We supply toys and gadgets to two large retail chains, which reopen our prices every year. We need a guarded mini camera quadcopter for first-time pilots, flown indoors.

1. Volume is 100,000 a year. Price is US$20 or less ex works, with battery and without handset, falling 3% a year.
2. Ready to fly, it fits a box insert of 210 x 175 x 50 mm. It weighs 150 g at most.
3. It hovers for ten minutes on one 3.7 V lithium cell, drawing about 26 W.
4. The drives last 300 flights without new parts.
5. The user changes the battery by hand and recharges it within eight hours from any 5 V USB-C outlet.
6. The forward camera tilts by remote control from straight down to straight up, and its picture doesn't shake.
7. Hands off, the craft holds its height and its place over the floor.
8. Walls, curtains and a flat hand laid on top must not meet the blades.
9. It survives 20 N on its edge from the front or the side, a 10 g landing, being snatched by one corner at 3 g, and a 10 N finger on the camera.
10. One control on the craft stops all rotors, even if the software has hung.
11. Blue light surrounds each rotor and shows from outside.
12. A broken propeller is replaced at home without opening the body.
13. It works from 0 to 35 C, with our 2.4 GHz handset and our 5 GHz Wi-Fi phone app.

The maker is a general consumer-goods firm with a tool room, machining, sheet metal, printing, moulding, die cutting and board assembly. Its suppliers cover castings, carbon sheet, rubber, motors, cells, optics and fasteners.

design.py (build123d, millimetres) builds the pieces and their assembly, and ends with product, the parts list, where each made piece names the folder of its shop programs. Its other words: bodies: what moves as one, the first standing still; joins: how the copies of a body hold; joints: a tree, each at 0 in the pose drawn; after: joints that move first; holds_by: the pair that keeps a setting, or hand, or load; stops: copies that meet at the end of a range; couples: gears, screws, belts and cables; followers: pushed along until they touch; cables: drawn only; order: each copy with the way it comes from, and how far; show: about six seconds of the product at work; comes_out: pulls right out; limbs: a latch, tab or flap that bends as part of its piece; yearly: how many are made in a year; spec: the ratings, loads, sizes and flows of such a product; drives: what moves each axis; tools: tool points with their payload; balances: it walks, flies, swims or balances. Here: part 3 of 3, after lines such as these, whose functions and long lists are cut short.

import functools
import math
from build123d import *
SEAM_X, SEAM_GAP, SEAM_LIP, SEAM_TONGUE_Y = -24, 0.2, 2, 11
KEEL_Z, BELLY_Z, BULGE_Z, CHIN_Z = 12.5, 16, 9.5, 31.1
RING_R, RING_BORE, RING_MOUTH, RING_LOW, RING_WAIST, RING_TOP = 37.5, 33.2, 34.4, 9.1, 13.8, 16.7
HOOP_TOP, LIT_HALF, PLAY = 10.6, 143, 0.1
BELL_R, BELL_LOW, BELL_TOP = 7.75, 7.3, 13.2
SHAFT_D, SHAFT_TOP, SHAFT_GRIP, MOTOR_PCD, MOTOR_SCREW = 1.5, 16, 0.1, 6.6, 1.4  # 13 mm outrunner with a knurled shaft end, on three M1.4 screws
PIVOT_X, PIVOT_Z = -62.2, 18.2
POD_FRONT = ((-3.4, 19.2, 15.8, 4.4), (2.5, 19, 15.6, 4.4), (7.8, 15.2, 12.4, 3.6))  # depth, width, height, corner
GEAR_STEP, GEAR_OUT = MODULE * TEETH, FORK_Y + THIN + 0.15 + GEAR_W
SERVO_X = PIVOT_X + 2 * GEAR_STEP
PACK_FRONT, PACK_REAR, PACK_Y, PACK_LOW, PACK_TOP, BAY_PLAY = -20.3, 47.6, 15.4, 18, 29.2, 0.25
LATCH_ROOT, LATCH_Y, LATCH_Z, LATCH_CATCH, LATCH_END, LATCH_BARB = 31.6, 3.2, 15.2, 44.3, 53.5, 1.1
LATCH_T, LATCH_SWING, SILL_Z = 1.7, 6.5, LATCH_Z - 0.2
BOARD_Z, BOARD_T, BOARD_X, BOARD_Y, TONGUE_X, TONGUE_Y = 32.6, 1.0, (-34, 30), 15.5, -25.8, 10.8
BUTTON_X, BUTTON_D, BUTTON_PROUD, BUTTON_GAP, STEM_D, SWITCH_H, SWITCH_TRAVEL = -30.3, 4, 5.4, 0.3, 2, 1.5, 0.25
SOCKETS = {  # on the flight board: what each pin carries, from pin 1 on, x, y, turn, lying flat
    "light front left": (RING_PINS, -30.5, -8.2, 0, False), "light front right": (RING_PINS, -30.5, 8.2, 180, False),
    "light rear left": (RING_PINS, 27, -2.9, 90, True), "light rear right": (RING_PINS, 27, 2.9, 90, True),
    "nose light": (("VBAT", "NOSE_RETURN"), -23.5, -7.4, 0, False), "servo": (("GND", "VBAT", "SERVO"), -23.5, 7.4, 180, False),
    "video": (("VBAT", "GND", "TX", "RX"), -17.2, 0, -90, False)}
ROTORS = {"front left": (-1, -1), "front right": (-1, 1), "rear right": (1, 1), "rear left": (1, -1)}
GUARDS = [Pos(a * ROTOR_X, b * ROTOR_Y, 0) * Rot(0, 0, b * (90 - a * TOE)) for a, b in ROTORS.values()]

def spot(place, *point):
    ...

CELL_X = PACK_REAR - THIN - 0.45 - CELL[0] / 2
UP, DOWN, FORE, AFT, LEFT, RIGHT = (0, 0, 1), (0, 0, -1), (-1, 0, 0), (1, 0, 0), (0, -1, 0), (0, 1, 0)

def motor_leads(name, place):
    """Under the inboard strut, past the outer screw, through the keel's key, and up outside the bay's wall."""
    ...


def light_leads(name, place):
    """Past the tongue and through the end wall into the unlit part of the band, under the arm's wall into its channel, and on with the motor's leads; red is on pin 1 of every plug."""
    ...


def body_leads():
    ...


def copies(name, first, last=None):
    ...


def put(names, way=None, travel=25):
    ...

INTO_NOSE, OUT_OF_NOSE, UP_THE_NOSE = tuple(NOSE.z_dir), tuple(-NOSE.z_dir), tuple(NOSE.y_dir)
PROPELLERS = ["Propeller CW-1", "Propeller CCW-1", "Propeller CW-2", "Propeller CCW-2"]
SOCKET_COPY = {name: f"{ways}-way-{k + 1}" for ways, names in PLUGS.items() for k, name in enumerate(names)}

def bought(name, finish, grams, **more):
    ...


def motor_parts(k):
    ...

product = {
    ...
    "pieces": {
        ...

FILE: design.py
        "Motor screw": bought("pan head machine screw M1.4 x 3 with nylon patch", "blackened steel", 0.06, threads=[{"male": True, "d": MOTOR_SCREW, "pitch": 0.3, "from": [0, 0, 0], "to": [0, 0, -3]}]),
    },
    "bodies": {
        "frame": [],
        **{f"{name} rotor": [f"Motor bell-{k}", f"Motor magnets-{k}", PROPELLERS[k - 1]] for k, name in enumerate(ROTORS, 1)},
        "pod": ["Pod front-1", "Pod back-1", "Lens bezel-1", "Camera-1", "Pod gear-1", "Friction ring-1", "Trunnion-1", *copies("Pod screw", 1, 2)],
        "idler": ["Idler gear-1"],
        "servo output": ["Servo output-1", "Servo gear-1"],
        "button": ["Power button-1"],
        "plunger": ["Switch plunger-1"],
        "battery": ["Battery tray-1", "Battery lid-1", "Cell-1", "Charge board-1", "Contact socket-1", "USB socket-1"],
    },
    "joins": [
        *(join for k in range(1, 5) for join in (
            [f"Light cover-{k}", f"Guard ring-{k}", "glue"], [f"Light string-{k}", f"Guard ring-{k}", "glue"], [f"Cage-{k}", f"Light cover-{k}", "snap"],
            [f"Foot-{k}", f"Guard ring-{k}", "press"], [PROPELLERS[k - 1], f"Motor bell-{k}", "press"],
            [f"Motor socket-{k}", "Flight board-1", "solder"], [f"Motor plug-{k}", f"Motor socket-{k}", "press"])),
        ["Grille-1", "Diffuser-1", "weld"], ["Lens bezel-1", "Pod front-1", "glue"], ["Camera-1", "Pod front-1", "glue"], ["Camera-2", "Lower body-1", "glue"],
        ["Pod gear-1", "Pod front-1", "press"], ["Trunnion-1", "Pod front-1", "press"], ["Servo gear-1", "Servo output-1", "press"],  # flats carry the torque, and the cheeks keep all three home
        ["Friction ring-1", "Pod gear-1", "press"], *([name, "Video module-1", "press"] for name in copies("Camera plug", 1, 2)), ["Ribbon tape-1", "Lower body-1", "glue"],
        ["Battery lid-1", "Battery tray-1", "weld"], ["Cell-1", "Battery tray-1", "glue"],
        ["Contact socket-1", "Charge board-1", "solder"], ["USB socket-1", "Charge board-1", "solder"],
        *([name, "Flight board-1", "solder"] for name in ("Contact plug-1", "Switch body-1", "Barometer-1", *(f"Socket {copy}" for copy in SOCKET_COPY.values()))),
        *([f"Plug {copy}", f"Socket {copy}", "press"] for copy in SOCKET_COPY.values()),  # each plug is held by its friction lock
        ["Barometer frame-1", "Flight board-1", "glue"], ["Barometer foam-1", "Barometer frame-1", "glue"], ["Foam tape-1", "Lower body-1", "glue"], ["Video module-1", "Foam tape-1", "glue"],
    ],
    "joints": [
        *({"name": f"{name} rotor", "type": "hinge", "on": "frame", "moves": f"{name} rotor", "at": list(spot(place, 0, 0, BELL_TOP)), "axis": list(UP)} for name, place in zip(ROTORS, GUARDS)),
        {"name": "camera tilt", "type": "hinge", "on": "frame", "moves": "pod", "at": [PIVOT_X, 0, PIVOT_Z], "axis": list(RIGHT), "range": [-90, 90], "holds_by": ["Friction ring-1", "Cheek left-1"]},
        {"name": "idler", "type": "hinge", "on": "frame", "moves": "idler", "at": [PIVOT_X + GEAR_STEP, 1 - GEAR_OUT, PIVOT_Z], "axis": list(RIGHT)},
        {"name": "servo output", "type": "hinge", "on": "frame", "moves": "servo output", "at": [SERVO_X, 1 - GEAR_OUT, PIVOT_Z], "axis": list(RIGHT)},
        {"name": "power button", "type": "slide", "on": "frame", "moves": "button", "at": [BUTTON_X, 0, KEEL_Z], "axis": list(UP), "range": [0, BUTTON_GAP + SWITCH_TRAVEL]},
        {"name": "switch", "type": "slide", "on": "frame", "moves": "plunger", "at": [BUTTON_X, 0, BOARD_Z - SWITCH_H], "axis": list(UP), "range": [0, SWITCH_TRAVEL]},
        {"name": "battery", "type": "slide", "on": "frame", "moves": "battery", "at": [CELL_X, 0, PACK_LOW], "axis": list(AFT), "range": [0, 70], "comes_out": True,
         "after": {"latch": LATCH_SWING}, "holds_by": ["Battery tray-1", "Lower body-1"]},
    ],
    "limbs": [{"name": "latch", "of": "Battery tray-1", "box": [[LATCH_ROOT + 1.2, -LATCH_Y - 0.2, LATCH_Z - 2], [LATCH_END + 1, LATCH_Y + 0.2, LATCH_Z + LATCH_T + 0.5]],
               "at": [LATCH_ROOT + 1.2, 0, LATCH_Z + LATCH_T / 2], "axis": list(LEFT), "range": [0, LATCH_SWING]}],
    "followers": [{"joint": "switch", "between": ["Switch plunger-1", "Power button-1"], "toward": -1}],
    "stops": [{"joint": "power button", "at": 0, "between": ["Power button-1", "Lower body-1"]},
              {"joint": "power button", "at": BUTTON_GAP + SWITCH_TRAVEL, "between": ["Power button-1", "Switch plunger-1"]},
              {"joint": "switch", "at": SWITCH_TRAVEL, "between": ["Switch plunger-1", "Switch body-1"]},
              {"joint": "battery", "at": 0, "between": ["Battery tray-1", "Battery bay-1"]}],
    # The servo's gear drives the idler, and that the pod; the couples are listed from the pod back
    "couples": [{"follows": "idler", "drive": "camera tilt", "ratio": -1, "between": ["Idler gear-1", "Pod gear-1"]},
                {"follows": "servo output", "drive": "idler", "ratio": -1, "between": ["Servo gear-1", "Idler gear-1"]}],
    "drives": [*({"joint": f"{name} rotor", "by": [f"Motor stator-{k}", f"Motor magnets-{k}"], "rated": 0.0025, "peak": 0.0035, "speed": 25000 * 6} for k, name in enumerate(ROTORS, 1)),
               {"joint": "camera tilt", "by": ["Servo case-1", "Servo output-1"], "rated": 0.01, "peak": 0.015, "speed": 90}],
    "tools": [{"on": "Camera-1", "at": [PIVOT_X - POD_FRONT[-1][0], 0, PIVOT_Z], "payload_kg": 0}],
    # Supply rails
    #   VCELL 3.7 V, 8 A hovering, 16 A at full throttle: cell with its protection circuit, two 18 AWG leads soldered to the blade socket's tails, blade plug, main switch of the flight board.
    #   VBAT 3.7 V, the same: the planes of the flight board, behind the main switch, for motors, servo, lights and video.
    #   3.0 V, 0.1 A: regulator on VCELL, which the power latch enables, for processor, inertial sensor, barometer and radio.
    #   VBUS 5 V: USB socket of the pack, for its charger alone. The cell's thermistor, on a third lead, stops it outside 0 to 45 C; a red lamp shows charging, a green one full.
    # Loads and inputs
    #   Each motor: its own controller and three half bridges on VBAT, three 22 AWG leads under the inboard strut and a 5 A plug; no brake or encoder, commutation from back EMF.
    #     Both transistors of a half bridge conduct in turn, so that their body diodes carry the current only in the dead time.
    #     The controller reads the current as the drop across the conducting low-side transistor, and holds it under 4.5 A, also with the rotor blocked.
    #     Hovering: 19,000 rpm, 2 mN m, 0.31 N, 2 A r.m.s. in each lead. Full throttle is governed to 25,000 rpm: 3.5 mN m, 0.54 N, 3.8 A.
    #     That takes 3.7 V: 2.5 of back EMF, 0.65 across winding, bridge, plug and leads (0.17 ohm), 0.56 across cell and main switch (0.035 ohm).
    #     At 3.5 V it reaches 23,900 rpm, which still lifts 1.5 times the weight.
    #   Each light string, 70 mA, and the nose light, 40 mA: VBAT on pin 1, a low-side switch on pin 2.
    #   Tilt servo with its potentiometer, 0.15 A: VBAT and a pulse output, three leads.
    #   Video module, 0.35 A: VBAT and a serial port, four leads; it feeds the front camera through the trunnion and the downward camera by ribbon.
    #   Power and stop button: it toggles a latch on VCELL that works the main switch without the processor, so a press cuts all drives. The processor can only switch off.
    #     A resistor ahead of the main switch's gates lets it close softly, so that VCELL stays up while the capacitors on VBAT fill.
    "cables": [*(cable for name, place in zip(ROTORS, GUARDS) for cable in motor_leads(name, place) + light_leads(name, place)), *body_leads()],
    "order": [
        put("Lower body-1"), put("Ribbon tape-1", UP), put("Camera-2", UP, 35), put("Power button-1", UP, 30), put("Foam tape-1", UP), put("Video module-1", UP),
        {"group": "pod", "steps": [put("Pod front-1"), put("Lens bezel-1", FORE, 5), put("Camera-1", AFT, 15), put("Pod back-1", AFT, 10), put(copies("Pod screw", 1, 2), AFT, 10)]},
        {"group": "camera unit", "steps": [
            put("Camera bracket-1"), put(["Servo case-1", "Servo output-1"], RIGHT, 35), put("@pod", FORE, 20), put("Pod gear-1", LEFT, 12), put("Trunnion-1", RIGHT, 12),
            put("Servo gear-1", LEFT, 12), put("Idler gear-1", LEFT, 12), put("Friction ring-1", LEFT, 12),
            put("Cheek left-1", LEFT, 12), put("Cheek right-1", RIGHT, 15), put("Pod screw-3", RIGHT, 12), put("Pod screw-4", LEFT, 12)]},
        put("@camera unit", DOWN, 30), put(copies("Body screw", 9, 10), DOWN, 10), {"put": copies("Camera plug", 1, 2), "path": [[2, 0, 0], [0, 0, 25]]},
        *(step for k, name in enumerate(ROTORS, 1) for step in (
            {"group": f"{name} guard", "steps": [
                put(f"Guard ring-{k}"), put(motor_parts(k), UP, 15), put(copies("Motor screw", 3 * k - 2, 3 * k), DOWN, 10), put(f"Foot-{k}", DOWN, 5),
                put(f"Light string-{k}", UP, 10), put(f"Light cover-{k}", UP, 12)]},
            put(f"@{name} guard", DOWN, 20), put(copies("Body screw", 2 * k - 1, 2 * k), DOWN, 12))),
        put("Battery bay-1", UP), put(copies("Pod screw", 5, 8), UP, 15),
        {"group": "flight board", "steps": [
            put("Flight board-1"), put([*copies("Motor socket", 1, 4), *(f"Socket {copy}" for copy in SOCKET_COPY.values())], UP, 6),
            put("Barometer-1", UP, 6), put("Barometer frame-1", UP, 6), put("Barometer foam-1", UP, 6), put("Contact plug-1", DOWN, 10), put(["Switch body-1", "Switch plunger-1"], DOWN, 10)]},
        put("@flight board", UP, 20), put(copies("Board screw", 1, 4), UP, 12), put(copies("Motor plug", 1, 4), UP, 8),
        put([f"Plug {copy}" for name, copy in SOCKET_COPY.items() if not SOCKETS[name][4]], UP, 6),
        put([f"Plug {copy}" for name, copy in SOCKET_COPY.items() if SOCKETS[name][4]], AFT, 22),
        {"group": "nose light", "steps": [put("Diffuser-1"), put("Grille-1", OUT_OF_NOSE, 5), put("Light board-1", INTO_NOSE, 5), put(copies("Board screw", 5, 6), INTO_NOSE, 8)]},
        put("@nose light", UP_THE_NOSE, 15), put("Front shell-1", UP, 30), {"put": ["Rear shell-1"], "path": [[SEAM_LIP + 1, 0, 0], [0, 0, 25]]}, put(copies("Body screw", 11, 13), DOWN, 40),
        put(PROPELLERS, UP, 10), put(copies("Cage", 1, 4), UP, 35),
        {"group": "battery", "steps": [
            {"group": "charger", "steps": [put("Charge board-1"), put("Contact socket-1", UP, 5), put("USB socket-1", UP, 5)]},
            put("Battery tray-1"), put("Cell-1", UP, 12), put("@charger", UP, 8), put("Battery lid-1", UP, 12)]},
        put("@battery", AFT, 75),
    ],
    "show": [
        {"move": {"power button": BUTTON_GAP + SWITCH_TRAVEL}, "seconds": 0.3},
        {"move": {"power button": 0}, "light": True, "seconds": 0.3},
        *({"move": {**{f"{name} rotor": -a * b * turns * 360 for name, (a, b) in ROTORS.items()}, "camera tilt": tilt}, "seconds": seconds, "steady": True}
          for turns, tilt, seconds in ((2, 0, 0.9), (7, -90, 1.2), (17, 90, 2.2), (22, 0, 1.2))),
    ],
    "spec": {
        "grams": 117,
        "size": [None, 190, 45], "volts": 3.7, "watts": 26, "run_hours": 0.17,
        "loads": [{"on": "Motor base-1", "newtons": 0.6, "way": list(UP)},  # full thrust
                  {"on": "Foot-3", "newtons": 3, "way": list(UP)},  # landing at 10 g
                  {"on": "Guard ring-4", "newtons": 3.8, "way": list(UP), "at": list(spot(GUARDS[3], RING_R - 2, 0, RING_LOW))},  # snatched up by one ring, at 3 g
                  {"on": "Guard ring-2", "newtons": 20, "way": list(LEFT), "at": list(spot(GUARDS[1], RING_R - 2, 0, HOOP_TOP))},  # flown sideways into a wall
                  {"on": "Guard ring-1", "newtons": 20, "way": list(AFT), "at": list(spot(GUARDS[0], 0, 2 - RING_R, HOOP_TOP))},  # flown forward into a wall
                  {"on": "Pod front-1", "newtons": 10, "way": list(DOWN), "at": [PIVOT_X, 0, PIVOT_Z]}]},  # a finger on the camera
}
